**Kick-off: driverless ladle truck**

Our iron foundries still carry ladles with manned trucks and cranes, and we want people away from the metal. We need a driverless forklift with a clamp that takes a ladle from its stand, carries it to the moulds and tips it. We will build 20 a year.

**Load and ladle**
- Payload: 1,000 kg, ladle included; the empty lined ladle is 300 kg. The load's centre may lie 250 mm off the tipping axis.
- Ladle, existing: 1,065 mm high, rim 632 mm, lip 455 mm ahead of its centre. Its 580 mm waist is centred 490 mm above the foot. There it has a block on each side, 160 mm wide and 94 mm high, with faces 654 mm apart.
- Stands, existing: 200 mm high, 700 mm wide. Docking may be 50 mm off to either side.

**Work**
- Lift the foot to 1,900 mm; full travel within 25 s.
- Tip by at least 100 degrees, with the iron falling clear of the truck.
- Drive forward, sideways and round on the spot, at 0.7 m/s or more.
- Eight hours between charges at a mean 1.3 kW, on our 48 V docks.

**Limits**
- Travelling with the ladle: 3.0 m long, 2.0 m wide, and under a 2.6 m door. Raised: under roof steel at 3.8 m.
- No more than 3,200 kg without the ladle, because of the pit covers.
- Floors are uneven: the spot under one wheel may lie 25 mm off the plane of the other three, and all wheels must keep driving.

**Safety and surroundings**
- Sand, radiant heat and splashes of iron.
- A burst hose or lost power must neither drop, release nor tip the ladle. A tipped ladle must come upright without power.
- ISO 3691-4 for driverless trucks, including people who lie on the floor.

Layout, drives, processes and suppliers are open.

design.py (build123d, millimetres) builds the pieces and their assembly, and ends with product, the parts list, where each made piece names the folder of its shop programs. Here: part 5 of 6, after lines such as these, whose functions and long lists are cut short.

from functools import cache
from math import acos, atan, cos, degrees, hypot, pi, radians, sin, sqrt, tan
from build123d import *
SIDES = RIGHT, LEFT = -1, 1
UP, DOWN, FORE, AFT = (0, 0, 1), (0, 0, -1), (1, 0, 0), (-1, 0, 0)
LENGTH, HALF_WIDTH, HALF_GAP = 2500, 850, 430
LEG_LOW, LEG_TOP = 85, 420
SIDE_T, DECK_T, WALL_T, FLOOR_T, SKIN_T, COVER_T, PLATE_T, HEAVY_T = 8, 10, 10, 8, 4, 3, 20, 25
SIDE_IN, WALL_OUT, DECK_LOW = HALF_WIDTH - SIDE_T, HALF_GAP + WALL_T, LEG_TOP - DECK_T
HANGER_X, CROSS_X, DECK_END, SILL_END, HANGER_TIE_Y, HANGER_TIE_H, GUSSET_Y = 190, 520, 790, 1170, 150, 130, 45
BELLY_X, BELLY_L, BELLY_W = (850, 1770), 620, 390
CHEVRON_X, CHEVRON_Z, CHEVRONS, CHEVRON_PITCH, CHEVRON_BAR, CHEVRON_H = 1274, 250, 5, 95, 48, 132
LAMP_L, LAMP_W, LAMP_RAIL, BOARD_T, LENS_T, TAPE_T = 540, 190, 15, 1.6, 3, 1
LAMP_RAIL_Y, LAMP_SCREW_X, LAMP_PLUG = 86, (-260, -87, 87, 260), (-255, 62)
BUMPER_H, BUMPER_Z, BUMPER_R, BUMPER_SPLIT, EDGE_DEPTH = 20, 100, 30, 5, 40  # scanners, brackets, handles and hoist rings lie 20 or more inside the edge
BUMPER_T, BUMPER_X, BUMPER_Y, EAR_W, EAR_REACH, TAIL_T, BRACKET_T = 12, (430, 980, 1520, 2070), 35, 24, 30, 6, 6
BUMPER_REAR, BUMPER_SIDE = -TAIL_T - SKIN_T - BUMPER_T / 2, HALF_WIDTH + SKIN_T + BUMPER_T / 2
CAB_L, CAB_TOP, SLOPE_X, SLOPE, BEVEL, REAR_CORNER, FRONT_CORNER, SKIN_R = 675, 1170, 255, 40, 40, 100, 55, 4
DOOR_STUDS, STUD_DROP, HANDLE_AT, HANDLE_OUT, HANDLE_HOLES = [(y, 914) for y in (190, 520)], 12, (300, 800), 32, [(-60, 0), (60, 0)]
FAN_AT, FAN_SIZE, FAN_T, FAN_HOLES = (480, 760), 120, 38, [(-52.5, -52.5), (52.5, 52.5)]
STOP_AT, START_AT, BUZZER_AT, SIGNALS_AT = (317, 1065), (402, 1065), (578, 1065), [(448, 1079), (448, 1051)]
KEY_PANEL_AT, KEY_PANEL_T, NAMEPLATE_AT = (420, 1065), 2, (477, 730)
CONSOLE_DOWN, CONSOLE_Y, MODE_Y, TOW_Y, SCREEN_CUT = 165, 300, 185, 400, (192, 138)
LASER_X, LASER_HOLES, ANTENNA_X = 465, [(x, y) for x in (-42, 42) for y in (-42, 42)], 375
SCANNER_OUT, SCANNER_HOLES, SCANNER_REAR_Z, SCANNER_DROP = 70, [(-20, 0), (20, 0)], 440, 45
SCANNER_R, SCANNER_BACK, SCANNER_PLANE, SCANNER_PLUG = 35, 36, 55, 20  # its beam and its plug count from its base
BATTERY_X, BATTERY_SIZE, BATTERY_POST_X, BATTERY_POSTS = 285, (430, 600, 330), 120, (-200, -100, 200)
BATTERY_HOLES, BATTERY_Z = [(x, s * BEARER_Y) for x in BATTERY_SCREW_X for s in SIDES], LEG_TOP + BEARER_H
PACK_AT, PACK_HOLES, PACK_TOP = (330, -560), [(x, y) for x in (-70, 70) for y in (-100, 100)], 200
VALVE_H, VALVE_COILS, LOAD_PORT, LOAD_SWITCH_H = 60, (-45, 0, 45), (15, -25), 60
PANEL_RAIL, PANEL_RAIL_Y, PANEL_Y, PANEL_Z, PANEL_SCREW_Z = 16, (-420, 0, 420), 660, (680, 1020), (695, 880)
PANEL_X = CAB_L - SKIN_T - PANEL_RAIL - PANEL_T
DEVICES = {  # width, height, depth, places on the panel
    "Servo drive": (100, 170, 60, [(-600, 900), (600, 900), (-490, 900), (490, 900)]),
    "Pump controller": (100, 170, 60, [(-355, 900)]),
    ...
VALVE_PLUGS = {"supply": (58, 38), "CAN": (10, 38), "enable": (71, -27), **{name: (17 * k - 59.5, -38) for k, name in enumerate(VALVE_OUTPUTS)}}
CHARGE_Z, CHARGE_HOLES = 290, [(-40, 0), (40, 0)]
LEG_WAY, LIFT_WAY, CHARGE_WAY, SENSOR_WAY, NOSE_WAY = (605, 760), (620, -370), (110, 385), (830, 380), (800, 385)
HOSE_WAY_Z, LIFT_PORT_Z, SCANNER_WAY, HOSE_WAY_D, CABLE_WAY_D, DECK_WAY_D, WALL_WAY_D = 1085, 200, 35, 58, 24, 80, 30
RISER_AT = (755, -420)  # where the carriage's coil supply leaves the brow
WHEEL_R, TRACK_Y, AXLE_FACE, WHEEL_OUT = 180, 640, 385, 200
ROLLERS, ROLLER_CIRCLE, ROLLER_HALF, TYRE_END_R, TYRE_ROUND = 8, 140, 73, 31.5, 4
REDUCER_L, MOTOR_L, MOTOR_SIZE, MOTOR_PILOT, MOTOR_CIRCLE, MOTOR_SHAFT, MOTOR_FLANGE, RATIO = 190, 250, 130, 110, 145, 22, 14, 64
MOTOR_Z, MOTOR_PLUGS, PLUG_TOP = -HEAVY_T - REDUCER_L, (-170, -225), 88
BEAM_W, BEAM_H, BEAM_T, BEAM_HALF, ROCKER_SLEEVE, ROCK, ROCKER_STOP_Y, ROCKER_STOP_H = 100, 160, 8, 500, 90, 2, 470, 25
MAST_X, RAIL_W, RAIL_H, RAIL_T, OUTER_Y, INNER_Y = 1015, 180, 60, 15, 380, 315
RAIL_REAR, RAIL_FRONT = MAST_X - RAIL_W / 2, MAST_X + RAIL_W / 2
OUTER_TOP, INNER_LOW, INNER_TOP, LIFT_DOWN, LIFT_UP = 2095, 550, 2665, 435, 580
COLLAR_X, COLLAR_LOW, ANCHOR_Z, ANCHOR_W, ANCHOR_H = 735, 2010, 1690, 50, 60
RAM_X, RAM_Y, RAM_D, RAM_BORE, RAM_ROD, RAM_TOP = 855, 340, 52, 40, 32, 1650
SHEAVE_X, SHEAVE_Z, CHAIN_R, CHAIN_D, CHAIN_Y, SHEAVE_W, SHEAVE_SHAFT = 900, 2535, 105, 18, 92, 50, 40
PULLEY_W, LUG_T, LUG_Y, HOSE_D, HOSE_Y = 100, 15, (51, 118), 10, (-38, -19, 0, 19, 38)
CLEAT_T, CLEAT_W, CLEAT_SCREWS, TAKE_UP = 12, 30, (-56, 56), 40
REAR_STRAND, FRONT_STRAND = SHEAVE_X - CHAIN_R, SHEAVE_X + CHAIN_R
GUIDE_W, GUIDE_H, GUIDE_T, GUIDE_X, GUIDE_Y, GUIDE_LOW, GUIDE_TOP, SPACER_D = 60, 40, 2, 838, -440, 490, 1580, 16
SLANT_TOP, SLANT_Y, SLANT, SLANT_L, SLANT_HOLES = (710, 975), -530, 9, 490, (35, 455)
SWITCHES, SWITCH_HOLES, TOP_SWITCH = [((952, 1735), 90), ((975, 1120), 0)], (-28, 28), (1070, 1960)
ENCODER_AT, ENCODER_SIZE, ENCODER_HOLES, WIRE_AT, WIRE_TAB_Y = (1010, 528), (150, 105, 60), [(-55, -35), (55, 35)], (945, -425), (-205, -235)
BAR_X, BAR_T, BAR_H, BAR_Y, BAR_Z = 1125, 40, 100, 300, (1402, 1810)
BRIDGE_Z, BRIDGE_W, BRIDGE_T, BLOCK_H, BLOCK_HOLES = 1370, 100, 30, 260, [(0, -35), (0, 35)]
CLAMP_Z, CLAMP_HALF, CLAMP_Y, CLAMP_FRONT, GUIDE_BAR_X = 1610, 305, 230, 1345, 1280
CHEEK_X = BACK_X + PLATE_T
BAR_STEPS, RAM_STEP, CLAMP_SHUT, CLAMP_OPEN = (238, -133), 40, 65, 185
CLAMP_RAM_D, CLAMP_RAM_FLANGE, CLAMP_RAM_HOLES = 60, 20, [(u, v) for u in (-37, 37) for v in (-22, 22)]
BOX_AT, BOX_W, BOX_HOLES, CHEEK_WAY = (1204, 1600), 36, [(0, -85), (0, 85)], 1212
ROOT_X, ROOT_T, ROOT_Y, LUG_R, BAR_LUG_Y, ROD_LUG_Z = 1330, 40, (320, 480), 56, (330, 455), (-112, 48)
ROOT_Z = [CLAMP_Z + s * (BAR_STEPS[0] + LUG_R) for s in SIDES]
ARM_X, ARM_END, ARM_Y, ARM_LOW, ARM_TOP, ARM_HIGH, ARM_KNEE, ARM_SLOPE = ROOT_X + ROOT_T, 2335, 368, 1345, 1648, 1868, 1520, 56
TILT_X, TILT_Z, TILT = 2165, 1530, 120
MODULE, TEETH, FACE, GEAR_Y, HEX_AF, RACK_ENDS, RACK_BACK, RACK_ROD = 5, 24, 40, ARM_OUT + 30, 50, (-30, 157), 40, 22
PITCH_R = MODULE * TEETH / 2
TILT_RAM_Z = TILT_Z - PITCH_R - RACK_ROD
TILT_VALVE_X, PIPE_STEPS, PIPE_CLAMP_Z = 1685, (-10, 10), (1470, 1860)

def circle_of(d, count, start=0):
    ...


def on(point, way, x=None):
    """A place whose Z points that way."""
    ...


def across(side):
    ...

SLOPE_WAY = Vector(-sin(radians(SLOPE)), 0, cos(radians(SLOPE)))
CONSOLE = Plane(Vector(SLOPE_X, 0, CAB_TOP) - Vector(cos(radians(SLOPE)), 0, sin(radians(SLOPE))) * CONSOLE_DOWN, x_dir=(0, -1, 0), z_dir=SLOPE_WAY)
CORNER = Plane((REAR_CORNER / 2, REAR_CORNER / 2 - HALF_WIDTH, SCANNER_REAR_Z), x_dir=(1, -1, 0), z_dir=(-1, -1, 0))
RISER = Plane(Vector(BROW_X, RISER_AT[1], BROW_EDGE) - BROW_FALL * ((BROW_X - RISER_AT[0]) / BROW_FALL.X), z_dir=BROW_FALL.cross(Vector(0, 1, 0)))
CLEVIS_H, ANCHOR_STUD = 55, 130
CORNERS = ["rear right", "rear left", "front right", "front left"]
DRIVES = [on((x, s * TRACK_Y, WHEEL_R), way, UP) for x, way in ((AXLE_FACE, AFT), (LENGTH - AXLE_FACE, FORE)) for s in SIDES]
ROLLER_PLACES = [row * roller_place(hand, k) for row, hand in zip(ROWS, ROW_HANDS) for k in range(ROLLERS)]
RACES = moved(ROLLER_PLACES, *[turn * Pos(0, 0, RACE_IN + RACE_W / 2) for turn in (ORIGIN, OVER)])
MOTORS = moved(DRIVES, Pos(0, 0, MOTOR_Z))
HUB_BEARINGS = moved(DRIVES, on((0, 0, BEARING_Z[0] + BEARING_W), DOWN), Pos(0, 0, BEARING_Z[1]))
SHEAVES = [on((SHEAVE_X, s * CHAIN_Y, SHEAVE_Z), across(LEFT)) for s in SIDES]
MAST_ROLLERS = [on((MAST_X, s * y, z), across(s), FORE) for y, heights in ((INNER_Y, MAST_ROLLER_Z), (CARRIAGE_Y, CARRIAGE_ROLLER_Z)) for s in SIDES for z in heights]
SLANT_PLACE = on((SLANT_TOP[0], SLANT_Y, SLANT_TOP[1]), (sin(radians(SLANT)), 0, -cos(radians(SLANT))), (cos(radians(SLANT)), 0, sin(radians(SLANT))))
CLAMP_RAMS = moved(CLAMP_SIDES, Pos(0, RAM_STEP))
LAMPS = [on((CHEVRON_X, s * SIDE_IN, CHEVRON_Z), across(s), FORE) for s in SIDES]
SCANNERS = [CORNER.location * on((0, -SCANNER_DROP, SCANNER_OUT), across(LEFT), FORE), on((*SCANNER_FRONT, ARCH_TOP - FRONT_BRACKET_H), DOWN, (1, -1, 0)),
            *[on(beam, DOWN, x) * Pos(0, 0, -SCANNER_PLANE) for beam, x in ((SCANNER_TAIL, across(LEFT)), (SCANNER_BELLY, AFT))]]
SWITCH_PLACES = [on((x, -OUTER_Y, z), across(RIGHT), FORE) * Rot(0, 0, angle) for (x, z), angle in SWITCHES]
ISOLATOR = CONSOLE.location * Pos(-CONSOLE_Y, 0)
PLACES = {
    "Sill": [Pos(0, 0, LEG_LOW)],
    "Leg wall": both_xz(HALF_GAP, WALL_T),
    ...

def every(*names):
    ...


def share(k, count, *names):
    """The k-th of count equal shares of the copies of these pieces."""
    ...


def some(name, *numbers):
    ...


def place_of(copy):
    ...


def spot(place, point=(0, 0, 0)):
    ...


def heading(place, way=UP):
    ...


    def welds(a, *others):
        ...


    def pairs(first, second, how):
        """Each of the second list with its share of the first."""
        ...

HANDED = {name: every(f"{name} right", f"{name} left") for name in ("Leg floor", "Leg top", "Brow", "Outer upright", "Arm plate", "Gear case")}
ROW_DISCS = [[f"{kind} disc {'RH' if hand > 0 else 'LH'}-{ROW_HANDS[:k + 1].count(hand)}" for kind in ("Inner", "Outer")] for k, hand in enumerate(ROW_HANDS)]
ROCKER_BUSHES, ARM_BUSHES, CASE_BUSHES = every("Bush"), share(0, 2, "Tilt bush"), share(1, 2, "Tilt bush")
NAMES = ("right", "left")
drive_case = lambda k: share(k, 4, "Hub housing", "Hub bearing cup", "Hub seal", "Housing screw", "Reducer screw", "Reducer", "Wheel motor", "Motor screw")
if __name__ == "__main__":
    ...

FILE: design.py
    bodies = {
        "frame": ["Sill-1"],
        "rocker": [*every("Rocker beam", "Rocker sleeve", "Axle plate", "Rubber stop"), *ROCKER_BUSHES, *drive_case(0), *drive_case(1)],
        **{f"{corner} wheel": [*share(k, 4, "Wheel shaft", "Hub bearing cone", "Locknut", "Reducer output", "Wheel sleeve", "Roller pin", "Roller inner ring", "Roller tube", "Roller spacer", "Roller nut",
                                      "Wheel screw"), *ROW_DISCS[2 * k], *ROW_DISCS[2 * k + 1]] for k, corner in enumerate(CORNERS)},
        **{f"{corner} rotor": share(k, 4, "Reducer input", "Motor rotor", "Hub screw") for k, corner in enumerate(CORNERS)},
        **{f"roller {k + 1}": share(k, len(ROLLER_PLACES), "Roller core", "Mecanum roller tyre", "Roller bearing") for k in range(len(ROLLER_PLACES))},
        "inner mast": [*every("Inner upright", "Inner tie", "Mast head", "Mast eye", "Sheave lug", "Sheave shaft", "Mast roller screw", "Lift rod", "Wire tab", "Tab screw", "Carriage stop", "Limit target"),
                       *share(0, 2, "Mast roller pivot", "Rod nut"), *share(1, 2, "Keeper", "Keeper screw", "Pin nipple")],
        **{f"{name} sheave": share(k, 2, "Sheave", "Sheave bush") for k, name in enumerate(NAMES)},
        "hose pulley": ["Hose pulley-1"],
        **{f"mast roller {k + 1}": [copy] for k, copy in enumerate(every("Mast roller"))},
        "carriage": [*every("Carriage plate", "Lower bar", "Upper bar", "Chain bridge", "Carriage roller screw", "Clamp valves", "Accumulator", "Block screw", "Rest post", "Rest bar", "Rest rod", "Post screw",
                            "Clamp back", "Clamp cheek", "Clamp end", "Clamp screw", "Clamp cylinder", "Flange screw", "Sensor box", "Heat shield", "Shield screw", "Guide bush", "Wiper", "Guide nipple"),
                     *share(1, 2, "Mast roller pivot", "Chain anchor", "Anchor nut", "Anchor lock nut", "Box screw")],
        **{f"{name} arm": [*share(k, 2, "Arm root", "Plain lug", "Bar lug", "Bar screw", "Rod lug", "Guide bar", "Clamp rod", "Arm strip", "Short rib", "Long rib", "Case screw", "Case dowel", "Grease nipple",
                                  "Tilt cylinder", "Tilt screw", "Wear strip", "Strip screw", "Scraper", "Scraper screw", "Pipe clamp", "Pipe screw", "Tilt seal", "Bush nipple"),
                           HANDED["Arm plate"][k], HANDED["Gear case"][k], ARM_BUSHES[k], CASE_BUSHES[k], f"Rod nut-{k + 3}", *every("Rating plate")[k:]] for k, name in enumerate(NAMES)},
        **{f"{name} rack": share(k, 2, "Rack", "Tilt rod") for k, name in enumerate(NAMES)},
        **{f"{name} jaw": share(k, 2, "Pinion", "Jaw plate", "Jaw rib", "Jaw stop", "Jaw washer", "Jaw screw") for k, name in enumerate(NAMES)},
        "ladle": ["Ladle-1"],
    }

    # All welds are MAG. The plates that carry the rocker pin, the sheave shaft and the guide bars are bored loose, and are held in line on mandrels in a jig while they are welded and cool.
    # The rocker's bush seats are bored, and the wheels' lugs reamed, after welding.
    joins = [
        *welds("Sill-1", *every("Leg wall", "Cross plate", "Apron")),
        *welds("Deck-1", *every("Cross plate", "Apron", "Rocker hanger", "Hanger tie", "Rocker stop", "Gusset", "Front wall", "Rear wall", "Battery bearer"), *HANDED["Leg top"]),
        *[join for tie in every("Hanger tie") for join in welds(tie, "Rocker hanger-1", "Cross plate-1")],
        *welds("Cross plate-1", *every("Rocker stop")),
        *welds("Tail plate-1", *every("Gusset", "Rear wall")),
        *welds("Tail shelf-1", "Tail plate-1", "Gusset-2"),
        *welds("Front wall-1", *every("Hood", "Guide web", "Panel rail"), *HANDED["Brow"]),
        *welds("Console-1", "Hood-1", "Rear wall-1"),
        *welds("Leg top right-1", "Guide web-1"),
        *[join for k in range(2) for join in (
            *welds(f"Leg wall-{k + 1}", *share(k, 2, "Doubler", "Bulkhead"), HANDED["Leg floor"][k], "Cross plate-1", "Apron-1", HANDED["Leg top"][k]),
            *welds(f"Side plate-{k + 1}", *share(k, 2, "Bulkhead", "Hoist pad", "Button insert", "Nose"), HANDED["Leg floor"][k], HANDED["Leg top"][k], *every("Rear wall", "Front wall", "Console", "Hood")),
            *welds(HANDED["Leg top"][k], *share(k, 2, "Bulkhead", "Nose")),
            *welds(f"Lamp stand-{k + 1}", *share(k, 2, "Lamp rail")),
            *welds(f"Bumper-{k + 1}", *share(k, 2, "Bumper ear")),
            *welds(HANDED["Brow"][k], f"Brow cheek-{k + 1}"),
            *welds(HANDED["Outer upright"][k], *share(k, 2, "Mast foot", "Collar cheek"), *every("Outer tie")),
            *welds(f"Collar cheek-{k + 1}", "Collar bar-1", "Anchor bar-1"),
            *welds(f"Inner upright-{k + 1}", *every("Inner tie", "Mast head")),
            *welds(f"Carriage plate-{k + 1}", *every("Lower bar", "Upper bar", "Chain bridge")),
            *welds(f"Clamp cheek-{k + 1}", *every("Clamp back", "Clamp end")),
            *welds(f"Arm root-{k + 1}", *share(k, 2, "Plain lug", "Bar lug", "Rod lug", "Arm strip", "Short rib", "Long rib"), HANDED["Arm plate"][k]),
            *welds(HANDED["Arm plate"][k], *share(k, 2, "Arm strip", "Short rib", "Long rib")),
            *welds(f"Jaw plate-{k + 1}", *share(k, 2, "Jaw rib", "Jaw stop")))],
        *[join for k, rib in enumerate(every("Jaw rib")) for join in welds(rib, *share(k // 2, 2, "Jaw stop"))],
        *welds("Front bracket-1", "Side plate-2", "Nose-2"),
        *welds("Rocker beam-1", *every("Rocker sleeve", "Axle plate")),
        *welds("Mast head-1", *every("Sheave lug")),
        *welds("Rest bar-1", *every("Rest post", "Rest rod")),
        *[join for sleeve, discs in zip(every("Wheel sleeve"), ROW_DISCS) for join in welds(sleeve, *discs)],
        *pairs(every("Roller core"), every("Mecanum roller tyre"), "overmould"),
        *pairs(every("Roller core"), every("Roller bearing"), "press"),
        *pairs(every("Hub housing"), every("Hub bearing cup"), "press"),
        *pairs(every("Wheel shaft"), every("Hub bearing cone"), "press"),
        *pairs(every("Hub housing"), every("Hub seal"), "press"),
        *pairs(every("Reducer input"), every("Motor rotor"), "clamp"),
        *pairs(["Rocker sleeve-1"], ROCKER_BUSHES, "press"),
        *pairs(every("Clamp cheek"), every("Guide bush"), "press"),
        *pairs(every("Guide bush"), every("Wiper"), "press"),
        *pairs(HANDED["Arm plate"], ARM_BUSHES, "press"),
        *pairs(HANDED["Arm plate"], every("Tilt seal"), "press"),
        *pairs(HANDED["Gear case"], CASE_BUSHES, "press"),
        *pairs(HANDED["Arm plate"], every("Case dowel"), "press"),
        *pairs(every("Doubler"), every("Mast dowel"), "press"),
        *pairs(every("Sheave"), every("Sheave bush"), "press"),
        *pairs(["Panel-1"], every("Board post"), "press"),
        *pairs(["Rear wall-1"], every("Door nut"), "press"),
        *pairs(["Rear wall-1"], every("Bracket nut"), "press"),
        *pairs(every("Rear wall", "Brow right"), every("Cable bushing"), "snap"),
        *pairs(every("Front wall", "Brow right"), every("Hose bushing"), "snap"),
        *pairs([*HANDED["Leg top"], "Deck-1"], every("Deck bushing"), "snap"),
        *pairs(["Deck-1", "Leg wall-1", "Apron-1", "Apron-1"], every("Wall bushing"), "snap"),
        *pairs(every("Side plate"), every("Lens tape"), "glue"),
        *pairs(every("Lens tape"), every("Lens"), "glue"),
        *pairs(every("Bumper"), every("Safety edge"), "glue"),
        ["Side plate-1", "Nameplate-1", "glue"],
        ["Arm plate right-1", "Rating plate-1", "glue"],
    ]

    def hinge(name, base, place, moves=None, **more):
        return {"name": name, "type": "hinge", "on": base, "moves": moves or name, "at": spot(place), "axis": heading(place), **more}

    def slide(name, base, moves, at, axis, low, high, **more):
        return {"name": name, "type": "slide", "on": base, "moves": moves, "at": list(at), "axis": list(axis), "range": [low, high], **more}

    # The rocker has no drive: an uneven floor swings it.
    RACK_RATE = radians(PITCH_R)
    joints = [
        hinge("rocker", "frame", PLACES["Rocker sleeve"][0], range=[-ROCK, ROCK], holds_by="load"),
        *[hinge(f"{corner} {part}", "rocker" if k < 2 else "frame", on(spot(DRIVES[k], (0, 0, z)), FORE)) for part, z in (("wheel", WHEEL_OUT), ("rotor", MOTOR_Z)) for k, corner in enumerate(CORNERS)],
        *[hinge(f"roller {k + 1}", f"{CORNERS[k // (2 * ROLLERS)]} wheel", place) for k, place in enumerate(ROLLER_PLACES)],
        slide("lift", "frame", "inner mast", (RAM_X, -RAM_Y, RAM_TOP), UP, -LIFT_DOWN, LIFT_UP),
        slide("carriage", "inner mast", "carriage", (MAST_X, 0, CLAMP_Z), UP, -LIFT_DOWN, LIFT_UP),
        *[hinge(f"{name} sheave", "inner mast", place) for name, place in zip(NAMES, SHEAVES)],
        hinge("hose pulley", "inner mast", PLACES["Hose pulley"][0]),
        *[hinge(f"mast roller {k + 1}", "inner mast" if k < 4 else "carriage", place * Pos(0, 0, 25)) for k, place in enumerate(MAST_ROLLERS)],
        *[joint for s, name, other, ram, rack in zip(SIDES, NAMES, NAMES[::-1], CLAMP_RAMS, PLACES["Rack"]) for joint in (
            slide(f"{name} clamp", "carriage", f"{name} arm", spot(ram), across(s), -CLAMP_SHUT, CLAMP_OPEN, after={f"{other} clamp": CLAMP_OPEN}),
            hinge(f"{name} tilt", f"{name} arm", on((TILT_X, s * GEAR_Y, TILT_Z), across(LEFT)), f"{name} jaw", range=[0, TILT], after={"left clamp": CLAMP_OPEN}),
            slide(f"{name} rack", f"{name} arm", f"{name} rack", spot(rack), AFT, 0, round(TILT * RACK_RATE, 2)))],
        slide("ladle", "right jaw", "ladle", (TILT_X, 0, TILT_Z), across(LEFT), 0, CLAMP_OPEN, comes_out=True, holds_by="load", after={"left clamp": CLAMP_OPEN}),
    ]

    couples = [
        *[{"follows": f"{corner} rotor", "drive": f"{corner} wheel", "ratio": RATIO, "between": share(k, 4, "Reducer input", "Reducer output"), "unit": True} for k, corner in enumerate(CORNERS)],
        {"follows": "carriage", "drive": "lift", "ratio": 1, "cable": True},  # by the two leaf chains
        *[{"follows": f"{name} rack", "drive": f"{name} tilt", "ratio": RACK_RATE, "between": share(k, 2, "Rack", "Pinion")} for k, name in enumerate(NAMES)],
    ]

    # Wheel: 4.8 N m x 64 x 0.9, and the reducer's 450 N m at peak. Lift: 180 bar on two pistons give 45 kN; the full load takes 35 kN to hold and 38.5 kN to start.
    # The brakes give 5 N m x 64 = 320 N m a wheel, under the reducer's peak, and slow the laden truck by 0.19 g; at full lift it would lean onto the rocker's stop at 0.24 g, and tip at 0.41 g.
    # Clamp: 160 bar on the rod side give 21.6 kN, of which the friction of the greased guides leaves 14.5 kN at the jaw. Tilt: 180 bar give 28.5 kN on a pitch radius of 60, less a tenth for friction.
    drives = [
        *[{"joint": f"{corner} wheel", "by": share(k, 4, "Wheel motor", "Motor rotor"), "rated": 275, "peak": 450, "speed": 270, "brake": True} for k, corner in enumerate(CORNERS)],
        {"joint": "lift", "by": ["Lift cylinder-1", "Lift rod-1"], "rated": 42000, "peak": 45000, "speed": 50, "brake": True},
        *[{"joint": f"{name} clamp", "by": share(k, 2, "Clamp cylinder", "Clamp rod"), "rated": 15000, "peak": 21000, "speed": 30, "brake": True} for k, name in enumerate(NAMES)],
        *[{"joint": f"{name} tilt", "by": share(k, 2, "Tilt cylinder", "Tilt rod"), "rated": 1500, "peak": 1500, "speed": 10, "brake": True} for k, name in enumerate(NAMES)],
    ]

    def put(names, way=None, travel=None, **more):
        """One step for each copy."""
        return [{"put": [name], **({"from": list(way), "travel": travel} if way else {}), **more} for name in names]

    def together(names, way=None, travel=None, **more):
        return [{**put(names[:1], way, travel, **more)[0], "put": names}]

    def fit(names, travel, way=UP):
        """Copies that come in along their own axis; those that come the same way share a step."""
        ways = {}
        for name in names:
            ways.setdefault(tuple(round(v, 4) + 0 for v in heading(place_of(name), way)), []).append(name)
        return [step for w, alike in ways.items() for step in together(alike, w, travel)]

    def group(name, *steps):
        return [{"group": name, "steps": [step for part in steps for step in part]}]

    def sideways(names, travel, way=1):
        return [step for k, name in enumerate(names) for step in put([name], across(way * SIDES[2 * k // len(names)]), travel)]

    def wheel_row(k):
        inner, outer = ROW_DISCS[k]
        bearing = lambda n: together([f"Roller bearing-{n}", f"Roller inner ring-{n}"], heading(RACES[n - 1]), 25)
        # Each tyre is drawn over its core as a raw sleeve, and pressed and cured on it
        rollers = [step for n in range(k * ROLLERS, (k + 1) * ROLLERS) for step in (
            *group(f"roller {n + 1}", put([f"Roller core-{n + 1}"]), fit([f"Mecanum roller tyre-{n + 1}"], 170), bearing(2 * n + 2), fit([f"Roller tube-{n + 1}"], 140), bearing(2 * n + 1)),
            *put([f"@roller {n + 1}", *some("Roller spacer", 2 * n + 1, 2 * n + 2)], heading(ROLLER_PLACES[n], FORE), 90), *fit([f"Roller pin-{n + 1}"], 200), *fit([f"Roller nut-{n + 1}"], 15))]
        return group(f"row {k + 1}", put([f"Wheel sleeve-{k + 1}"]), fit([inner, outer], 50), rollers)

    def hub(k):
        part, out = lambda *names: share(k, 4, *names), heading(DRIVES[k])
        bearings = [step for n in (2 * k + 1, 2 * k + 2) for step in together([f"Hub bearing cup-{n}", f"Hub bearing cone-{n}"], heading(HUB_BEARINGS[n - 1]), 65)]
        return group(f"hub {k + 1}", put(part("Hub housing")), bearings, fit(part("Hub seal"), 15), fit(part("Wheel shaft"), 175), fit(part("Locknut"), 40, DOWN))

    def gear_motor(k):
        part = lambda *names: share(k, 4, *names)
        return group(f"gear motor {k + 1}", together(part("Reducer", "Reducer output", "Reducer input")), together(part("Wheel motor", "Motor rotor"), heading(DRIVES[k], DOWN), 60),
                     fit(part("Motor screw"), 35), fit(part("Hub screw"), 90))

    def wheel_drive(k, path):
        out = heading(DRIVES[k])
        return [*hub(k), *put([f"@hub {k + 1}"], out, 400), *fit(share(k, 4, "Housing screw"), 480), *gear_motor(k), *put([f"@gear motor {k + 1}"], path=path), *fit(share(k, 4, "Reducer screw"), 480)]

    def wheel(k):
        rows = [step for n in (2 * k, 2 * k + 1) for step in (*wheel_row(n), *put([f"@row {n + 1}"], heading(DRIVES[k]), 450))]
        return [*rows, *fit(share(k, 4, "Wheel screw"), 40)]

    def arm(k):
        part, out, inward = lambda *names: share(k, 2, *names), across(SIDES[k]), across(-SIDES[k])
        return [*group(f"arm {k + 1}", put(part("Arm root")), put([HANDED["Arm plate"][k]], FORE, 30), put(part("Short rib", "Long rib"), out, 100), put(part("Arm strip"), UP, 60),
                       put(part("Plain lug", "Bar lug", "Rod lug"), AFT, 30), fit([ARM_BUSHES[k]], 35), put(part("Guide bar"), inward, 200), fit(part("Bar screw"), 25), fit(part("Case dowel"), 45), fit(part("Pinion"), 110),
                       group(f"tilt drive {k + 1}", together(part("Tilt cylinder", "Tilt rod")), put(part("Scraper"), FORE, 170), put(part("Rack"), FORE, 30)), put([f"@tilt drive {k + 1}"], out, 100), fit(part("Tilt screw"), 85),
                       group(f"gear case {k + 1}", put([HANDED["Gear case"][k]]), fit([CASE_BUSHES[k]], 90), fit(part("Grease nipple"), 15), put(part("Wear strip"), inward, 60), fit(part("Strip screw"), 25)),
                       put([f"@gear case {k + 1}"], out, 100), fit(part("Case screw"), 50), fit(part("Scraper screw"), 20), put(part("Pipe clamp"), out, 30), fit(part("Pipe screw"), 40),
                       fit(part("Tilt seal", "Bush nipple"), 40), fit(every("Rating plate")[k:], 80),
                       group(f"jaw {k + 1}", put(part("Jaw plate")), put(part("Jaw rib", "Jaw stop"), inward, 100)), put([f"@jaw {k + 1}"], inward, 40), fit(part("Jaw washer"), 80), fit(part("Jaw screw"), 40)),
                *put([f"@arm {k + 1}"], out, 900), *fit([f"Rod nut-{k + 3}"], 30)]

    def anchor(k):
        """The upper lock nut goes on the stud first; the nuts under the seat set the chain's length."""
        return [*group(f"anchor {k + 1}", put(share(k, 4, "Chain anchor")), put([f"Anchor lock nut-{2 * k + 1}"], DOWN, 100)), *put([f"@anchor {k + 1}"], UP, 95),
                *fit(share(k, 4, "Anchor nut"), 65), *fit([f"Anchor lock nut-{2 * k + 2}"], 50)]

    def lamp(k):
        part, path = lambda *names: share(k, 2, *names), [[0, -35 * SIDES[k], 0], [BELLY_X[1] - CHEVRON_X, 0, 0], [0, 0, -400]]
        return [*put(part("Lens tape", "Lens"), path=[[0, -60 * SIDES[k], 0], *path[1:]]),
                *group(f"lamp {k + 1}", put(part("Lamp stand")), put(part("Lamp rail", "Lamp board"), across(SIDES[k]), 30), fit(part("Lamp screw"), 15)),
                *put([f"@lamp {k + 1}"], path=path), *fit(part("Stand screw"), 20)]

    def bumper(k):
        part = lambda *names: share(k, 2, *names)
        return [*group(f"bumper {k + 1}", put(part("Bumper")), put(part("Bumper ear", "Safety edge"), UP, 50)), *put([f"@bumper {k + 1}"], DOWN, 150), *fit(part("Bumper screw"), 15)]

    mast_rollers = lambda numbers: [step for n in numbers for step in together([f"Mast roller pivot-{n}", f"Mast roller-{n}"], heading(MAST_ROLLERS[n - 1]), 20)]
    order = [
        # The frame is welded and painted
        *put(["Sill-1"]), *put(["Apron-1"], UP, 30), *put(["Cross plate-1"], AFT, 30),
        *[step for k, s in enumerate(SIDES) for step in (
            *group(f"leg wall {k + 1}", put(share(k, 2, "Leg wall")), put(share(k, 2, "Doubler"), across(-s), 30)), *put([f"@leg wall {k + 1}"], across(s), 50),
            *put([f"Bulkhead-{k + 1}", HANDED["Leg floor"][k]], across(s), 30),
            *group(f"side {k + 1}", put(share(k, 2, "Side plate")), fit(share(k, 2, "Hoist pad", "Button insert"), 30)), *put([f"@side {k + 1}"], across(s), 50))],
        *put(HANDED["Leg top"], UP, 800), *put(every("Deck", "Battery bearer"), UP, 40), *put(every("Hanger tie", "Rocker hanger", "Rocker stop", "Gusset"), DOWN, 350),
        *put(every("Nose"), FORE, 30), *put(["Front bracket-1"], DOWN, 30),
        *group("front wall", put(["Front wall-1"]), fit(every("Panel rail"), 25)), *put(["@front wall"], FORE, 50), *put(["Guide web-1", *HANDED["Brow"]], FORE, 30), *sideways(every("Brow cheek"), 20),
        *group("rear wall", put(["Rear wall-1"]), fit(every("Door nut", "Bracket nut"), 10)), *put(["@rear wall"], AFT, 120), *put(["Tail plate-1"], AFT, 20), *put(["Tail shelf-1"], across(LEFT), 30),
        *put(["Console-1"], SLOPE_WAY, 60), *put(["Hood-1"], UP, 60),
        *fit(every("Cable bushing", "Hose bushing", "Deck bushing", "Wall bushing"), 20),
        # Mast
        *group("outer mast", put(["Outer tie-1"]), put(HANDED["Outer upright"], FORE, 30), put(["Outer tie-2"], AFT, 30), sideways(every("Mast foot"), 30), sideways(every("Collar cheek"), 30),
               put(every("Collar bar", "Anchor bar"), AFT, 150), anchor(0), anchor(1), put(every("Hose cleat"), FORE, 30), fit(every("Cleat screw"), 40)),
        *put(["@outer mast"], UP, 1200), *put(every("Mast shim"), path=[[310, 0, 0]]), *[step for k, s in enumerate(SIDES) for step in together(share(k, 2, "Mast bolt"), path=[[0, -200 * s, 0], [LENGTH - RAM_X, 0, 0]])],
        *fit(every("Mast dowel"), 55),
        *[step for k in range(2) for step in together(share(k, 2, "Lift cylinder", "Lift rod"), UP, 2050)], *fit(every("Cylinder screw"), 45),
        *group("inner mast", put(["Inner tie-1"]), put(every("Inner upright"), FORE, 30), put(some("Inner tie", 2, 3), AFT, 30),
               group("head", put(["Mast head-1"]), put(every("Sheave lug"), DOWN, 30)), put(["@head"], UP, 220), fit(every("Mast eye"), 30),
               *[[*group(f"sheave {k + 1}", put(share(k, 2, "Sheave")), fit(share(k, 2, "Sheave bush"), 55)), *put([f"@sheave {k + 1}"], AFT, 250)] for k in range(2)],
               put(["Hose pulley-1"], AFT, 250), fit(["Sheave shaft-1"], 290, DOWN), put(["Keeper-2"], path=[[0, 0, 9], [0, -30, 0], [-150, 0, 0]]), fit(share(1, 2, "Keeper screw", "Pin nipple"), 25),
               mast_rollers(range(1, 5)), fit(every("Mast roller screw"), 40), fit(every("Limit target"), 15),
               group("carriage", put(["Chain bridge-1"]), sideways(every("Carriage plate"), 30), put(every("Lower bar", "Upper bar"), FORE, 30), mast_rollers(range(5, 9)), fit(every("Carriage roller screw"), 45),
                     anchor(2), anchor(3), fit(every("Clamp valves", "Accumulator"), 30), fit(every("Block screw"), 50)),
               put(["@carriage"], DOWN, 1500), fit(every("Carriage stop"), 20)),
        *put(["@inner mast"], UP, 2250), *fit(share(0, 2, "Rod nut"), 30), *fit(["Wire tab-1"], 20), *fit(every("Tab screw"), 25),
        *put(every("Upright guide", "Slanted guide", "Guard"), across(RIGHT), 100), *fit(every("Guide spacer"), 45), *fit(every("Guide plate"), 20), *fit(every("Guide screw"), 65), *fit(every("Guard screw", "Rail plug"), 20),
        *fit(every("Lift limit switch", "Top switch", "Draw-wire encoder"), 40), *fit(every("Switch screw"), 45), *fit(share(0, 2, "Box screw"), 80),
        # Lamps, drives and wheels
        *lamp(0), *lamp(1),
        *group("rocker", put(["Rocker beam-1"]), fit(["Rocker sleeve-1"], 115, DOWN), put(every("Axle plate"), AFT, 30), fit(ROCKER_BUSHES, 35), fit(every("Rubber stop"), 15),
               wheel_drive(0, [[150, 0, 0]]), wheel_drive(1, [[150, 0, 0]])),
        *put(["@rocker"], DOWN, 350), *fit(["Rocker pin-1"], 560, DOWN), *put(["Keeper-1"], path=[[0, 0, 9], [-40, 0, 0], [0, 0, -200]]), *fit([*share(0, 2, "Keeper screw"), "Pin nipple-1"], 25),
        *put(["Pin nipple-2"], path=[[90, 0, 0], [0, 0, -200]]),
        *wheel_drive(2, [[-120, 0, 0], [0, 0, -250]]), *wheel_drive(3, [[-120, 0, 0], [0, 0, -250]]),
        *[step for k in range(4) for step in wheel(k)],
        # Clamp
        *group("clamp frame", put(["Clamp back-1"]), put(every("Clamp cheek", "Clamp end"), FORE, 150), fit(every("Guide bush"), 35), fit(every("Wiper", "Guide nipple"), 15)), *put(["@clamp frame"], FORE, 100), *fit(every("Clamp screw"), 55),
        *[step for k, s in enumerate(SIDES) for step in together(share(k, 2, "Clamp cylinder", "Clamp rod"), across(s), 480)], *fit(every("Flange screw"), 45),
        *fit(["Sensor box-1"], 30), *fit(share(1, 2, "Box screw"), 80), *fit(["Heat shield-1"], 20), *fit(every("Shield screw"), 15), *arm(0),
        *put(["Ladle-1"], across(LEFT), 120), *arm(1),
        *group("lid rest", put(["Rest bar-1"]), sideways(every("Rest post"), 20), fit(every("Rest rod"), 20)), *put(["@lid rest"], UP, 150), *fit(every("Post screw"), 35),
        # Electrics and hydraulics
        *fit(every("Key panel")[:1], 10), *put(["Key panel-2"], across(LEFT), 10), *fit(every("Stop button", "Start button", "Buzzer", "Signal lamp", "Mode switch", "Tow switch", "Pendant socket", "Screen", "Isolator", "Navigation laser", "Antenna"), 55),
        *[step for k, s in enumerate(SIDES) for step in together(every("Button nut")[3 * k:3 * k + 3], path=[[0, -250 * s, 0], [0, 0, -300], [-700, 0, 0]])],
        *together(every("Button nut")[6:], path=[list(SLOPE_WAY * -60), [0, 0, -250], [-300, 0, 0]]), *fit(every("Screen screw", "Hood screw"), 15),
        *group("panel", put(["Panel-1"]), fit(every("Board post"), 15, DOWN), fit(every(*DEVICES, "Valve board"), 20), fit(every("Device screw", "Board screw"), 12)),
        *put(["@panel"], path=[[-10, 0, 0], [0, 0, -180], [-700, 0, 0]]), *fit(every("Panel screw"), 700),
        *group("power pack", put(["Power pack-1"]), fit(["Lift valves-1"], 20), fit(every("Valve screw", "Load switch"), 80)),
        *put(["@power pack", "Hand pump-1"], path=[[0, 0, 35], [-650, 0, 0]]), *together(every("Pump screw"), path=[[0, 0, 60], [0, 60, 0], [-300, 0, 0]]),
        *put(["Battery-1"], AFT, 650), *together(every("Pack screw", "Battery screw"), path=[[0, 0, 45], [-550, 0, 0]]),
        *fit(every("Rear bracket", "Nameplate", "Hoist ring"), 20), *fit(every("Bracket screw", "Hoist screw"), 45), *fit(every("Safety scanner")[:3], 10), *fit(every("Scanner screw")[:4], 15), *fit(every("Hanging screw"), 55),
        *group("belly scanner", put(["Scanner saddle-1"]), fit(["Safety scanner-4"], 50), fit(every("Scanner screw")[4:], 15)), *put(["@belly scanner"], DOWN, 60), *fit(every("Saddle screw"), 15),
        # Covers and bumpers
        *fit(every("Door stud"), 10),
        *[step for k in range(2) for step in (*group(f"door {k + 1}", put(share(k, 2, "Door")), fit(share(k, 2, "Fan", "Door handle"), 10), fit(share(k, 2, "Fan screw", "Handle screw"), 20)),
                                              *put([f"@door {k + 1}"], path=[[0, 0, STUD_DROP], [-60, 0, 0]]))],
        *fit(every("Door screw"), 15), *fit(every("Hatch"), 20), *fit(every("Hatch screw"), 15), *fit(every("Rear belly cover", "Belly cover"), 20), *fit(every("Belly screw"), 15), *fit(every("Charging contacts"), 15),
        *fit(every("Contact screw"), 40), *bumper(0), *bumper(1),
    ]

    BLACK, RED, ORANGE, GREEN, SIGNAL, PALE = "black rubber", "#b8261c plastic", "#e06a10 plastic", "#2f8f4a plastic", "#55585c plastic", "#d8d8dc plastic"
    BEND = 3.6  # bend radius, in diameters

    def laid(body, radius, *corners):
        """A stretch of cable that is tied to one body and rounds its corners."""
        corners = [Vector(*corner) for corner in corners]
        legs = [(b - a).normalized() for a, b in zip(corners, corners[1:])]
        points = [(corners[0], legs[0])]
        for corner, before, after in zip(corners[1:], legs, legs[1:]):
            back = radius * tan(radians(before.get_angle(after)) / 2)
            points += [(corner - before * back, before), (corner + after * back, after)]
        points.append((corners[-1], legs[-1]))
        apart = [point for k, point in enumerate(points) if k == 0 or (point[0] - points[k - 1][0]).length > 0.5]
        return [[body, [round(v, 2) for v in point], [round(v, 4) for v in way]] for point, way in apart]

    def cable(d, finish, *stretches):
        """Between two stretches the cable hangs free."""
        return {"d": d, "finish": finish, "through": [point for stretch in stretches for point in stretch]}

    def fixed(d, finish, *corners, body="frame"):
        return cable(d, finish, laid(body, BEND * d, *corners))

    def terminal(name, row, step=0, k=0):
        width, height, depth, places = DEVICES[name]
        return (PANEL_X - depth, places[k][0] + step, places[k][1] + row * (height / 2 - 15))

    plug = lambda name: spot(PLACES["Valve board"][0], (VALVE_PLUGS[name][0], VALVE_PLUGS[name][1] + 2.5, BOARD_T))
    out_of = lambda end, lane: [end, (lane, *end[1:])]
    patch = lambda d, finish, lane, a, b: fixed(d, finish, *out_of(a, lane), *out_of(b, lane)[::-1])
    post = lambda k, rise=0: (BATTERY_X + BATTERY_POST_X, BATTERY_POSTS[k], BATTERY_Z + BATTERY_SIZE[2] + 20 + rise)
    scanner_plug = lambda k, out=0: spot(SCANNERS[k], (0, SCANNER_BACK + out, SCANNER_PLUG))
    VALVE_TOP = LEG_TOP + PACK_TOP + VALVE_H

    def under_panel(d, finish, lane, a, b):
        """Along the panel's foot, from one half of it to the other."""
        return fixed(d, finish, *out_of(a, lane), *[(lane, end[1], PANEL_Z[0] - 15) for end in (a, b)], *out_of(b, lane)[::-1])

    def into_leg(end, lane, side, slot, level):
        """From the panel down through a leg's top, where each cable has its place."""
        u, v = circle_of(52, 10)[slot]
        x, y = LEG_WAY[0] + u, side * (LEG_WAY[1] + v)
        return [*out_of(end, lane), (lane, side * 700, 740 - 8 * slot), (x, y, 600), (x, y, level)]

    def overhead(end, n, side):
        """From the panel up under the hood and across to one side."""
        lane, z = 570 - 7 * (n % 4), 1112 + 7 * (n // 4)
        return [*out_of(end, lane), (lane, end[1], z), (lane, side * 740, z)]

    def to_button(end, n, side, at, depth):
        return fixed(5, SIGNAL, *overhead(end, n, side), (at[0], side * 740, at[1]), (at[0], side * (HALF_WIDTH - depth), at[1]))

    def to_motor(k, d, finish, step, plug_z, slot, level):
        side, socket = SIDES[k % 2], spot(MOTORS[k], (PLUG_TOP, 0, plug_z))
        way, above = into_leg(terminal("Servo drive", -1, step, k), 535 - 16 * (k // 2), side, slot, level), (*socket[:2], level)
        if k > 1:
            return fixed(d, finish, *way, above, socket)
        return cable(d, finish, laid("frame", BEND * d, *way[:-1], (*way[-1][:2], DECK_LOW + 30)), laid("rocker", BEND * d, (above[0] - 65, *above[1:]), above, socket))

    def to_mast(n, end, *corners):
        """Through the right leg's wall to a sensor on the mast."""
        u, v = circle_of(11, 4, 45)[n]
        x, z, y = SENSOR_WAY[0] + u, SENSOR_WAY[1] + v, -OUTER_Y - 26 + v
        return fixed(5, PALE, *into_leg(end, 572 - 6 * n, RIGHT, 6 + n, z), (x, -HALF_GAP - 70, z), (x, y, z), (x, y, LEG_TOP + 20 + v), *corners)

    def up_the_mast(n, z):
        x, y = RAIL_REAR - 5 - 6 * n, -OUTER_Y - 12
        return [(x, y, LEG_TOP + 50), (x, y, z)]

    def over_sheave(y, x, start, end):
        wrap = [Pos(SHEAVE_X, y, SHEAVE_Z) * Rot(0, angle, 0) * Pos(-CHAIN_R, 0) for angle in range(0, 181, 30)]
        return [["frame", [x, y, start], list(UP)], *[["inner mast", spot(place), heading(place)] for place in wrap], ["carriage", [FRONT_STRAND, y, end], list(DOWN)]]

    BLOCK_TOP, BLOCK_FRONT, CLEAT_X = BRIDGE_Z + BRIDGE_T + BLOCK_H, FRONT_STRAND + 90, REAR_STRAND + ANCHOR_W / 2 + CLEAT_T
    PORT_Z = BRIDGE_Z + BRIDGE_T + 30
    under_bar = lambda n: ANCHOR_Z - 36 - 12 * n

    def over_pulley(n, finish, *corners):
        """Across under the anchor bar, up through the cleat and over the pulley to the carriage's valve block."""
        z, y = under_bar(n), HOSE_Y[n]
        way = laid("frame", BEND * HOSE_D, *corners, (REAR_STRAND, -OUTER_Y, z), (REAR_STRAND, -270, z), (CLEAT_X, -170, z), (CLEAT_X, y, z), (CLEAT_X, y, ANCHOR_Z + 10))
        return cable(HOSE_D, finish, way, over_sheave(y, CLEAT_X, ANCHOR_Z + ANCHOR_H, BLOCK_TOP))

    def to_carriage(n, finish, u, v, *start):
        """Through the brow, down the slanted guide and up the upright one; u and v place it in the guides."""
        x, y, z = SLANT_TOP[0] + u, SLANT_Y + v, HOSE_WAY_Z + 0.7 * u
        loop = spot(SLANT_PLACE, (u, -v, SLANT_L + 44 - v))
        return over_pulley(n, finish, *start, (start[-1][0], y, z), (x, y, z), spot(SLANT_PLACE, (u, -v, 0)), loop, (GUIDE_X + u, GUIDE_Y - v, loop[2]), (GUIDE_X + u, GUIDE_Y - v, under_bar(n)))

    def off_block(k, n, d):
        """From the valve block up over the clamp's frame, where the free loop to the arm begins."""
        start, top = (BLOCK_FRONT - 50 + 18 * n, SIDES[k] * 52, BLOCK_TOP), CLAMP_Z + CLAMP_HALF + 55 - 14 * n
        rise = (CHEEK_X + 10 + 14 * n, SIDES[k] * CLAMP_Y)
        return laid("carriage", BEND * d, start, (*start[:2], top), (*rise, top), (*rise, top + 45))

    def down_root(k, x, y, z):
        """Down the arm's root and between the ribs to the tilt cylinder's valves: on the outer side, where the arm's plate keeps heat and splash off."""
        s = SIDES[k]
        return [(x, s * y, PIPE_CLAMP_Z[1] + CLEAT_W / 2), (x, s * y, z), (ARM_X + 80, s * y, z), (ARM_X + 200, s * GEAR_Y, z), (TILT_VALVE_X, s * GEAR_Y, z)]

    def tilt_line(k, n):
        """A hose to the upper clamp, and a steel pipe from there."""
        pipe, body = down_root(k, ROOT_X + ROOT_T / 2 + PIPE_STEPS[n], ROOT_Y[1] + CLEAT_T, TILT_RAM_Z - 40 + PIPE_STEPS[n]), f"{NAMES[k]} arm"
        return [cable(HOSE_D, BLACK, off_block(k, n, HOSE_D), laid(body, 0, (*pipe[0][:2], ROOT_Z[1] + 20), pipe[0])), fixed(HOSE_D, "zinc steel", *pipe, body=body)]

    def up_from_tail(end, lane, u, v, *start):
        """Under the deck, and up through it beside the battery."""
        x, y = CHARGE_WAY[0] + u, CHARGE_WAY[1] + v
        return [*start, (x, y, start[-1][2]), (x, y, 850 + u + 2 * v), (lane, y, 850 + u + 2 * v), *out_of(end, lane)[::-1]]

    # 48 V rail: battery (51.2 V, 230 Ah, 250 A) - isolator - 250 A fuse - two contactors in series - bus block, in 50 mm2. The bus block feeds four servo drives (2 x 10 mm2, 40 A, 100 A peak),
    #   the pump controller (35 mm2, 120 A) and, through its own fuse ahead of the contactors, the converter (2 x 2.5 mm2, 9 A).
    # Charging (2 x 10 mm2, 60 A): contacts - two-pole charge contactor - 80 A fuse - main fuse - isolator - battery. The contacts are dead unless the truck stands docked, with no stop pressed.
    # 24 V rail: converter, 15 A - safety controller, vehicle controller, radio, valve board (5 A), valve and clamp relays, standby battery and both fans; sensors take it from the unit that reads them.
    # Coil rail, 24 V 6 A: only through the valve relay. One path closes the valve board's enable plug, ahead of the three lift coils; the other feeds the carriage's coils by a cable of its own.
    # Each wheel motor and its brake: its servo drive, by a power cable (3 x 6 + 2 x 1 mm2); its encoder: the same drive, by a screened cable, and from there the speed monitor. Pump motor: the pump controller.
    # Safety controller inputs, two channels each: three stop buttons, two start buttons, mode switch, pendant, two safety edges, four scanners, speed monitor, load switch, grip and accumulator pressure,
    #   the bottom and top limit switches and the draw-wire encoder; also the slow-down switch, which the upper mast roller covers for the last 90 of the lift, and the mirror contacts of contactors, relays and release valve.
    #   A stop drops the valve and clamp relays and the charge contactor at once: holding and lowering valves shut, whatever the valve board does, the clamp stands on its check valves, and a tipped ladle is righted.
    #   The drives ramp down within 0.6 s; then both contactors and the safe torque off drop, which sets the brakes. They drop at once if a wheel leaves the ramp or passes its speed limit, or an edge is pressed.
    #   Three low scanners find a person who lies on the floor: ahead and to the left at 190, behind at 190, to the right at 70. The one on the rear corner adds a plane at 450.
    #   The safety controller picks their fields by the measured speed and direction of the four wheels, and mutes one only while the speed monitor holds the truck to 0.1 m/s.
    #   From that speed an edge stops it in 14 mm: 4 to trip, 7 until the brakes bite, 3 to brake.
    # Clamp interlock: without current the release valve shuts off and vents the line that opens the clamp and pilots its check valves, whatever the CAN node does. Its coil has a cable of its own from the clamp relay,
    #   which the safety controller closes only when the ladle is set down: wheels still, carriage within 10 of the stand's height, and the load switch closed (61 bar with no ladle, 85 with an empty one).
    #   With the load switch open, the lift rises only while the grip pressure is over 140 bar.
    # Without power or pump: the righting valve opens, and the accumulator, charged to 160 bar at each grip, turns the ladle upright through an orifice; that takes 0.5 of its 0.75 L, and a pour starts only if it is full.
    #   The hand pump and the screw overrides then lower, empty or release the ladle. The tow switch changes the four brakes over to the standby battery, for 40 minutes; the brake relay's mirror contact keeps the torque off.
    # Vehicle controller: screen, navigation laser, radio, battery monitor, the lift's pressure sensor (load and slack chain), and by CAN the drives, the valve board and the carriage's valve block with its cylinder encoders.
    # Valve board outputs: three lift valve coils (lift or carriage, holding, lowering), two chevron lamps, the buzzers and the signal lamps.
    # Fire-resistant oil: lift valves - both lift cylinders
    cables = [
        # Two leaf chains BL 634, 109 pitches of 19.05, 75 kN each for the 16 kN of carriage and full ladle; each anchor takes up 32
        *[cable(CHAIN_D, "blackened steel", over_sheave(s * CHAIN_Y, REAR_STRAND, ANCHOR_Z + ANCHOR_H + TAKE_UP + CLEVIS_H, BRIDGE_Z + BRIDGE_T + TAKE_UP + CLEVIS_H)) for s in SIDES],
        cable(1, "steel", [["frame", [*WIRE_AT, ENCODER_AT[1] + ENCODER_SIZE[1] / 2], list(UP)], ["inner mast", [*WIRE_AT, INNER_TOP + HEAVY_T + SKIN_T], list(UP)]]),  # draw wire
        # 48 V
        fixed(12, RED, post(2), post(2, 130), spot(ISOLATOR, (-15, 0, -130)), spot(ISOLATOR, (-15, 0, -50))),
        fixed(12, RED, spot(ISOLATOR, (15, 0, -50)), spot(ISOLATOR, (15, 0, -110)), *out_of(terminal("Main fuse", 1), 500)[::-1]),
        patch(12, RED, 545, terminal("Main fuse", -1, 10), terminal("Contactor", 1, -10, 1)),
        patch(12, RED, 545, terminal("Contactor", -1, 10, 1), terminal("Contactor", 1, -10)),
        patch(12, RED, 545, terminal("Contactor", -1, -10), terminal("Bus block", 1, -90)),
        fixed(12, BLACK, post(0), post(0, 90), (540, *post(0, 90)[1:]), *out_of(terminal("Bus block", -1, -40), 540)[::-1]),
        patch(6, RED, 560, terminal("Main fuse", -1, -12), terminal("Bus block", 1, 95)),
        *[patch(14, BLACK, 490 - 16 * (k // 2), terminal("Bus block", 1, SIDES[k % 2] * (35 - 18 * (k // 2))), terminal("Servo drive", 1, -25, k)) for k in range(4)],
        *[patch(11, finish, lane, terminal("Bus block", row, -70), terminal("Pump controller", 1, 25 * row)) for finish, row, lane in ((RED, 1, 530), (BLACK, -1, 515))],

        *[fixed(11, finish, *out_of(terminal("Pump controller", -1, 25 * s), 545), (PACK_AT[0] + 195, PACK_AT[1] + 15 * s, 740 - 15 * s), (PACK_AT[0] + 195, PACK_AT[1] + 15 * s, LEG_TOP + PACK_TOP))
          for s, finish in zip(SIDES, (BLACK, RED))],
        patch(8, BLACK, 555, terminal("Bus block", -1, 95), terminal("Converter", -1, -25)),
        fixed(14, BLACK, *up_from_tail(terminal("Charge contactor", -1), 520, -5, 0, (-TAIL_T, 0, CHARGE_Z), (CHARGE_WAY[0] - 5, 0, CHARGE_Z))),
        patch(7, RED, 560, terminal("Charge contactor", 1, 15), terminal("Charge fuse", -1)),
        patch(7, RED, 530, terminal("Charge fuse", 1), terminal("Main fuse", -1)),
        patch(7, BLACK, 552, terminal("Charge contactor", 1), terminal("Bus block", -1, -90)),
        # Wheel motors
        *[to_motor(k, 14, ORANGE, -25, MOTOR_PLUGS[0], (4, 0)[k // 2], (325, 355)[k // 2]) for k in range(4)],
        *[to_motor(k, 7, GREEN, 25, MOTOR_PLUGS[1], (3, 1)[k // 2], (305, 335)[k // 2]) for k in range(4)],
        # 24 V, CAN and safe torque off on the panel
        patch(6, SIGNAL, 565, terminal("Converter", 1, -30), terminal("Safety controller", -1, -48)),
        patch(6, SIGNAL, 565, terminal("Converter", 1, 30), terminal("Vehicle controller", -1, -85)),
        patch(7, SIGNAL, 560, terminal("Converter", -1, 25), plug("supply")),
        patch(5, SIGNAL, 570, terminal("Vehicle controller", -1, 85), plug("CAN")),
        patch(5, SIGNAL, 570, terminal("Vehicle controller", 1, -85), terminal("Safety controller", -1, 48)),
        *[patch(5, SIGNAL, 570 - 7 * k, terminal("Safety controller", -1, -40 + 7 * k), terminal("Contactor", 1, 15, k)) for k in range(2)],
        patch(5, SIGNAL, 538, terminal("Safety controller", -1, -18), terminal("Charge contactor", 1, -15)),
        patch(5, SIGNAL, 570, terminal("Safety controller", 1, -5), terminal("Valve relay", 1, 8)),
        patch(6, SIGNAL, 556, terminal("Converter", 1, -20), terminal("Valve relay", -1, 9)),
        patch(6, SIGNAL, 548, terminal("Valve relay", -1, -9), plug("enable")),
        patch(6, SIGNAL, 560, terminal("Vehicle controller", -1, 70), terminal("Radio", 1, -25)),
        patch(5, SIGNAL, 540, terminal("Converter", -1, 38), terminal("Radio", -1, -25)),
        fixed(5, BLACK, *out_of(terminal("Radio", 1, 25), 530), (530, 515, 1060), (ANTENNA_X, 0, CAB_TOP - 80), (ANTENNA_X, 0, CAB_TOP - 15)),
        patch(6, SIGNAL, 552, terminal("Safety controller", -1, -26), terminal("Pump controller", 1)),
        patch(6, SIGNAL, 566, terminal("Pump controller", 1, -38), terminal("Servo drive", 1, 35, 2)),
        patch(6, SIGNAL, 552, terminal("Safety controller", -1, 40), terminal("Servo drive", 1, 10, 3)),
        *[patch(6, SIGNAL, 566, terminal("Servo drive", 1, (10, 35)[k], k + 2), terminal("Servo drive", 1, 20, k)) for k in range(2)],
        fixed(6, SIGNAL, post(1), post(1, 105), *out_of(terminal("Vehicle controller", -1, -70), 510)[::-1]),
        *[fixed(5, SIGNAL, *out_of(terminal("Converter", 1, 10 * s), 500), (FAN_T / 2, s * FAN_AT[0], 870), (FAN_T / 2, s * FAN_AT[0], FAN_AT[1] + FAN_SIZE / 2)) for s in SIDES],
        # Safe speed, the clamp's interlock and the brakes' release
        *[under_panel(6, GREEN, lane, terminal("Servo drive", -1, 37, k), terminal("Speed monitor", -1, step)) for k, lane, step in ((0, 538, -35), (2, 518, -15))],
        *[patch(6, GREEN, 568, terminal("Servo drive", -1, 37, k), terminal("Speed monitor", 1, step)) for k, step in ((1, 35), (3, 10))],
        patch(6, SIGNAL, 540, terminal("Speed monitor", 1, -25), terminal("Safety controller", 1, 51)),
        patch(5, SIGNAL, 542, terminal("Safety controller", 1, 25), terminal("Clamp relay", 1, -8)),
        patch(6, SIGNAL, 556, terminal("Converter", 1, 20), terminal("Clamp relay", -1, -8)),
        fixed(5, SIGNAL, *out_of(terminal("Safety controller", -1, -5), 412), *[spot(PLACES["Load switch"][0], (0, 0, LOAD_SWITCH_H + rise)) for rise in (100, 0)]),
        *[patch(5, SIGNAL, lane, terminal("Brake relay", 1, step), terminal("Servo drive", -1, 0, k)) for k, lane, step in ((0, 572, -35), (2, 560, -10))],
        *[under_panel(5, SIGNAL, lane, terminal("Brake relay", -1, step), terminal("Servo drive", -1, 0, k)) for k, lane, step in ((1, 562, 10), (3, 550, 24))],
        patch(6, SIGNAL, 568, terminal("Standby battery", -1, 25), terminal("Brake relay", -1, -25)),
        under_panel(5, SIGNAL, 572, terminal("Converter", -1), terminal("Standby battery", -1, -25)),
        fixed(5, SIGNAL, *out_of(terminal("Brake relay", -1, -10), 556), *[spot(CONSOLE.location, (TOW_Y, 0, z)) for z in (-90, -45)]),
        under_panel(5, SIGNAL, 510, terminal("Brake relay", -1, 30), terminal("Safety controller", -1, 5)),
        # Buttons, lamps and scanners on the cabinet
        *[to_button(terminal("Safety controller", 1, s * (45 - 10 * j)), j + 2 * k, s, at, depth) for k, s in enumerate(SIDES) for j, (at, depth) in enumerate(((STOP_AT, 45), (START_AT, 45 - KEY_PANEL_T)))],
        *[to_button(plug(name), 4 + j + 4 * k, s, at, depth) for k, s in enumerate(SIDES)
          for j, (name, at, depth) in enumerate((("buzzers", BUZZER_AT, 45), ("upper lamps", SIGNALS_AT[0], 30 - KEY_PANEL_T), ("lower lamps", SIGNALS_AT[1], 30 - KEY_PANEL_T)))],
        *[fixed(5, SIGNAL, *out_of(terminal("Safety controller", 1, step), 480), spot(CONSOLE.location, (u, 0, -90)), spot(CONSOLE.location, (u, 0, -45))) for step, u in ((-15, CONSOLE_Y), (5, MODE_Y), (15, -MODE_Y))],
        fixed(7, SIGNAL, *out_of(terminal("Vehicle controller", 1, -60), 520), spot(CONSOLE.location, (0, 0, -80)), spot(CONSOLE.location, (0, 0, -35))),
        fixed(7, SIGNAL, *out_of(terminal("Vehicle controller", 1, -40), 530), (LASER_X, 0, CAB_TOP - 90), (LASER_X, 0, CAB_TOP)),
        fixed(4.5, SIGNAL, *overhead(terminal("Safety controller", 1, -25), 12, RIGHT), (300, -720, 1000), spot(CORNER.location, (0, 450, -40)),
              *[spot(CORNER.location, (0, v, out)) for v, out in ((SCANNER_WAY, -40), (SCANNER_WAY, 17), (SCANNER_PLUG - SCANNER_DROP, 17))], scanner_plug(0)),
        *[fixed(6, SIGNAL, *out_of(plug(f"coil {n + 1}"), 545 - 8 * n), (545 - 8 * n, y, 700 + 8 * n), (PACK_AT[0] - 75, y, 720 + 8 * n), (PACK_AT[0] - 75, y, VALVE_TOP - 7))
          for n, y in enumerate(PACK_AT[1] + step for step in VALVE_COILS)],
        fixed(5, SIGNAL, *out_of(terminal("Vehicle controller", -1, -40), 505), (505, PACK_AT[1] + 30, 830), (PACK_AT[0], PACK_AT[1] + 30, 760), (PACK_AT[0], PACK_AT[1] + 30, VALVE_TOP)),
        *[fixed(5, SIGNAL, *up_from_tail(terminal("Safety controller", -1, 23 + 5 * s), 546, 6, 4 * s, (x, s * 100, BUMPER_Z + BUMPER_H / 2), (x, s * 100, 150), (85, s * 100, 150), (85, s * 100, 255 + 3 * s), (85, 150, 255 + 3 * s)))
          for s in SIDES for x in [BUMPER_REAR - BUMPER_T]],
        fixed(5, SIGNAL, *up_from_tail(terminal("Safety controller", -1, 23), 482, 2, -10, scanner_plug(2), scanner_plug(2, 35))),
        # In the legs
        *[fixed(5, SIGNAL, *into_leg(plug(f"{name} chevrons"), 556, s, 2, CHEVRON_Z), spot(lamp, (*LAMP_PLUG, -60)), spot(lamp, (*LAMP_PLUG, -LAMP_RAIL - BOARD_T))) for s, name, lamp in zip(SIDES, NAMES, LAMPS)],
        fixed(5, SIGNAL, *into_leg(terminal("Safety controller", -1, 34), 570, LEFT, 9, NOSE_WAY[1]), (DECK_END, *NOSE_WAY), (LENGTH - AXLE_FACE + 20, *NOSE_WAY),
              *[(x, SIDE_IN - 8, z) for x, z in ((LENGTH - 300, NOSE_WAY[1]), (LENGTH - 70, NOSE_WAY[1]), (LENGTH - 70, 225), (LENGTH - 30, 225))]),
        fixed(5, SIGNAL, *into_leg(terminal("Safety controller", 1, -51), 566, RIGHT, 5, 200), (950, -LEG_WAY[1], 200), (*scanner_plug(3, 45)[:2], 200), scanner_plug(3, 45), scanner_plug(3)),
        # On the mast
        to_mast(0, terminal("Safety controller", -1, -52), (RAIL_REAR - 35, WIRE_AT[1], LEG_TOP + 30), (RAIL_REAR - 35, WIRE_AT[1], ENCODER_AT[1] - 35), (ENCODER_AT[0] - ENCODER_SIZE[0] / 2, WIRE_AT[1], ENCODER_AT[1] - 35)),
        to_mast(1, terminal("Safety controller", -1, -10), *up_the_mast(2, SWITCHES[1][0][1]), spot(SWITCH_PLACES[1], (-40, 0, 12))),
        to_mast(2, terminal("Safety controller", -1, 0), *up_the_mast(1, SWITCHES[0][0][1]), spot(SWITCH_PLACES[0], (0, 20, 12))),
        to_mast(3, terminal("Safety controller", -1, 10), *up_the_mast(0, ANCHOR_Z - 60), (RAIL_REAR - 45, -OUTER_Y - 12, ANCHOR_Z + 30), (RAIL_REAR - 45, -OUTER_Y - 12, TOP_SWITCH[1] - 70),
                (RAIL_REAR - 10, -OUTER_Y - 12, TOP_SWITCH[1]), (TOP_SWITCH[0] - 11, -OUTER_Y - 12, TOP_SWITCH[1])),
        # Oil and signals to the cylinders
        *[fixed(12, BLACK, (x, PACK_AT[1] + 70, VALVE_TOP - 30), (x, y, VALVE_TOP - 30), (LIFT_WAY[0], y, VALVE_TOP - 30), (LIFT_WAY[0], y, z), (LIFT_WAY[0] + 90, s * RAM_Y, LIFT_PORT_Z), (RAM_X - RAM_D / 2, s * RAM_Y, LIFT_PORT_Z))
          for s in SIDES for x, y, z in [(PACK_AT[0] - 20 * s, LIFT_WAY[1] + 12 * s, LIFT_PORT_Z + 30 + 30 * s)]],
        *[to_carriage(n, BLACK, u, -8, (x, SLANT_Y - 8, VALVE_TOP)) for n, u, x in ((4, -16, PACK_AT[0] + 25), (3, 16, PACK_AT[0] - 25))],
        to_carriage(2, SIGNAL, 16, 8, *out_of(terminal("Vehicle controller", 1, -20), 440), (440, SLANT_Y + 8, 1000)),
        to_carriage(1, BLACK, -16, 8, *out_of(terminal("Clamp relay", 1, 8), 512), (512, SLANT_Y + 8, 1000)),
        over_pulley(0, BLACK, *out_of(terminal("Valve relay", 1, -8), 500), (500, SLANT_Y + 19, HOSE_WAY_Z), (SLANT_TOP[0] + 40, SLANT_Y + 19, HOSE_WAY_Z),
                    *[spot(RISER.location, (0, 0, z)) for z in (-55, 30)], (RISER_AT[0] + 12, RISER_AT[1], under_bar(0))),
        *[fixed(HOSE_D, BLACK, (BLOCK_FRONT, s * 40, z), (BAR_X, s * 40, z), (BAR_X + 90, s * 150, z), (GUIDE_BAR_X - CLAMP_RAM_D / 2, s * 150, z), body="carriage")
          for s in SIDES for z in (CLAMP_Z - RAM_STEP, CLAMP_Z + RAM_STEP)],
        fixed(6, SIGNAL, (BLOCK_FRONT, 0, CLAMP_Z), (BAR_X, 0, CLAMP_Z), (CHEEK_WAY - 4, -120, CLAMP_Z), (CHEEK_WAY - 4, -CLAMP_Y, CLAMP_Z), body="carriage"),
        *[fixed(5, SIGNAL, (GUIDE_BAR_X - CLAMP_RAM_D / 2, -60, CLAMP_Z + s * RAM_STEP), (CHEEK_WAY + 3, -60, CLAMP_Z + s * RAM_STEP), (CHEEK_WAY + 3, -130, CLAMP_Z + 4 * s), (CHEEK_WAY + 3, -CLAMP_Y, CLAMP_Z + 4 * s), body="carriage")
          for s in SIDES],
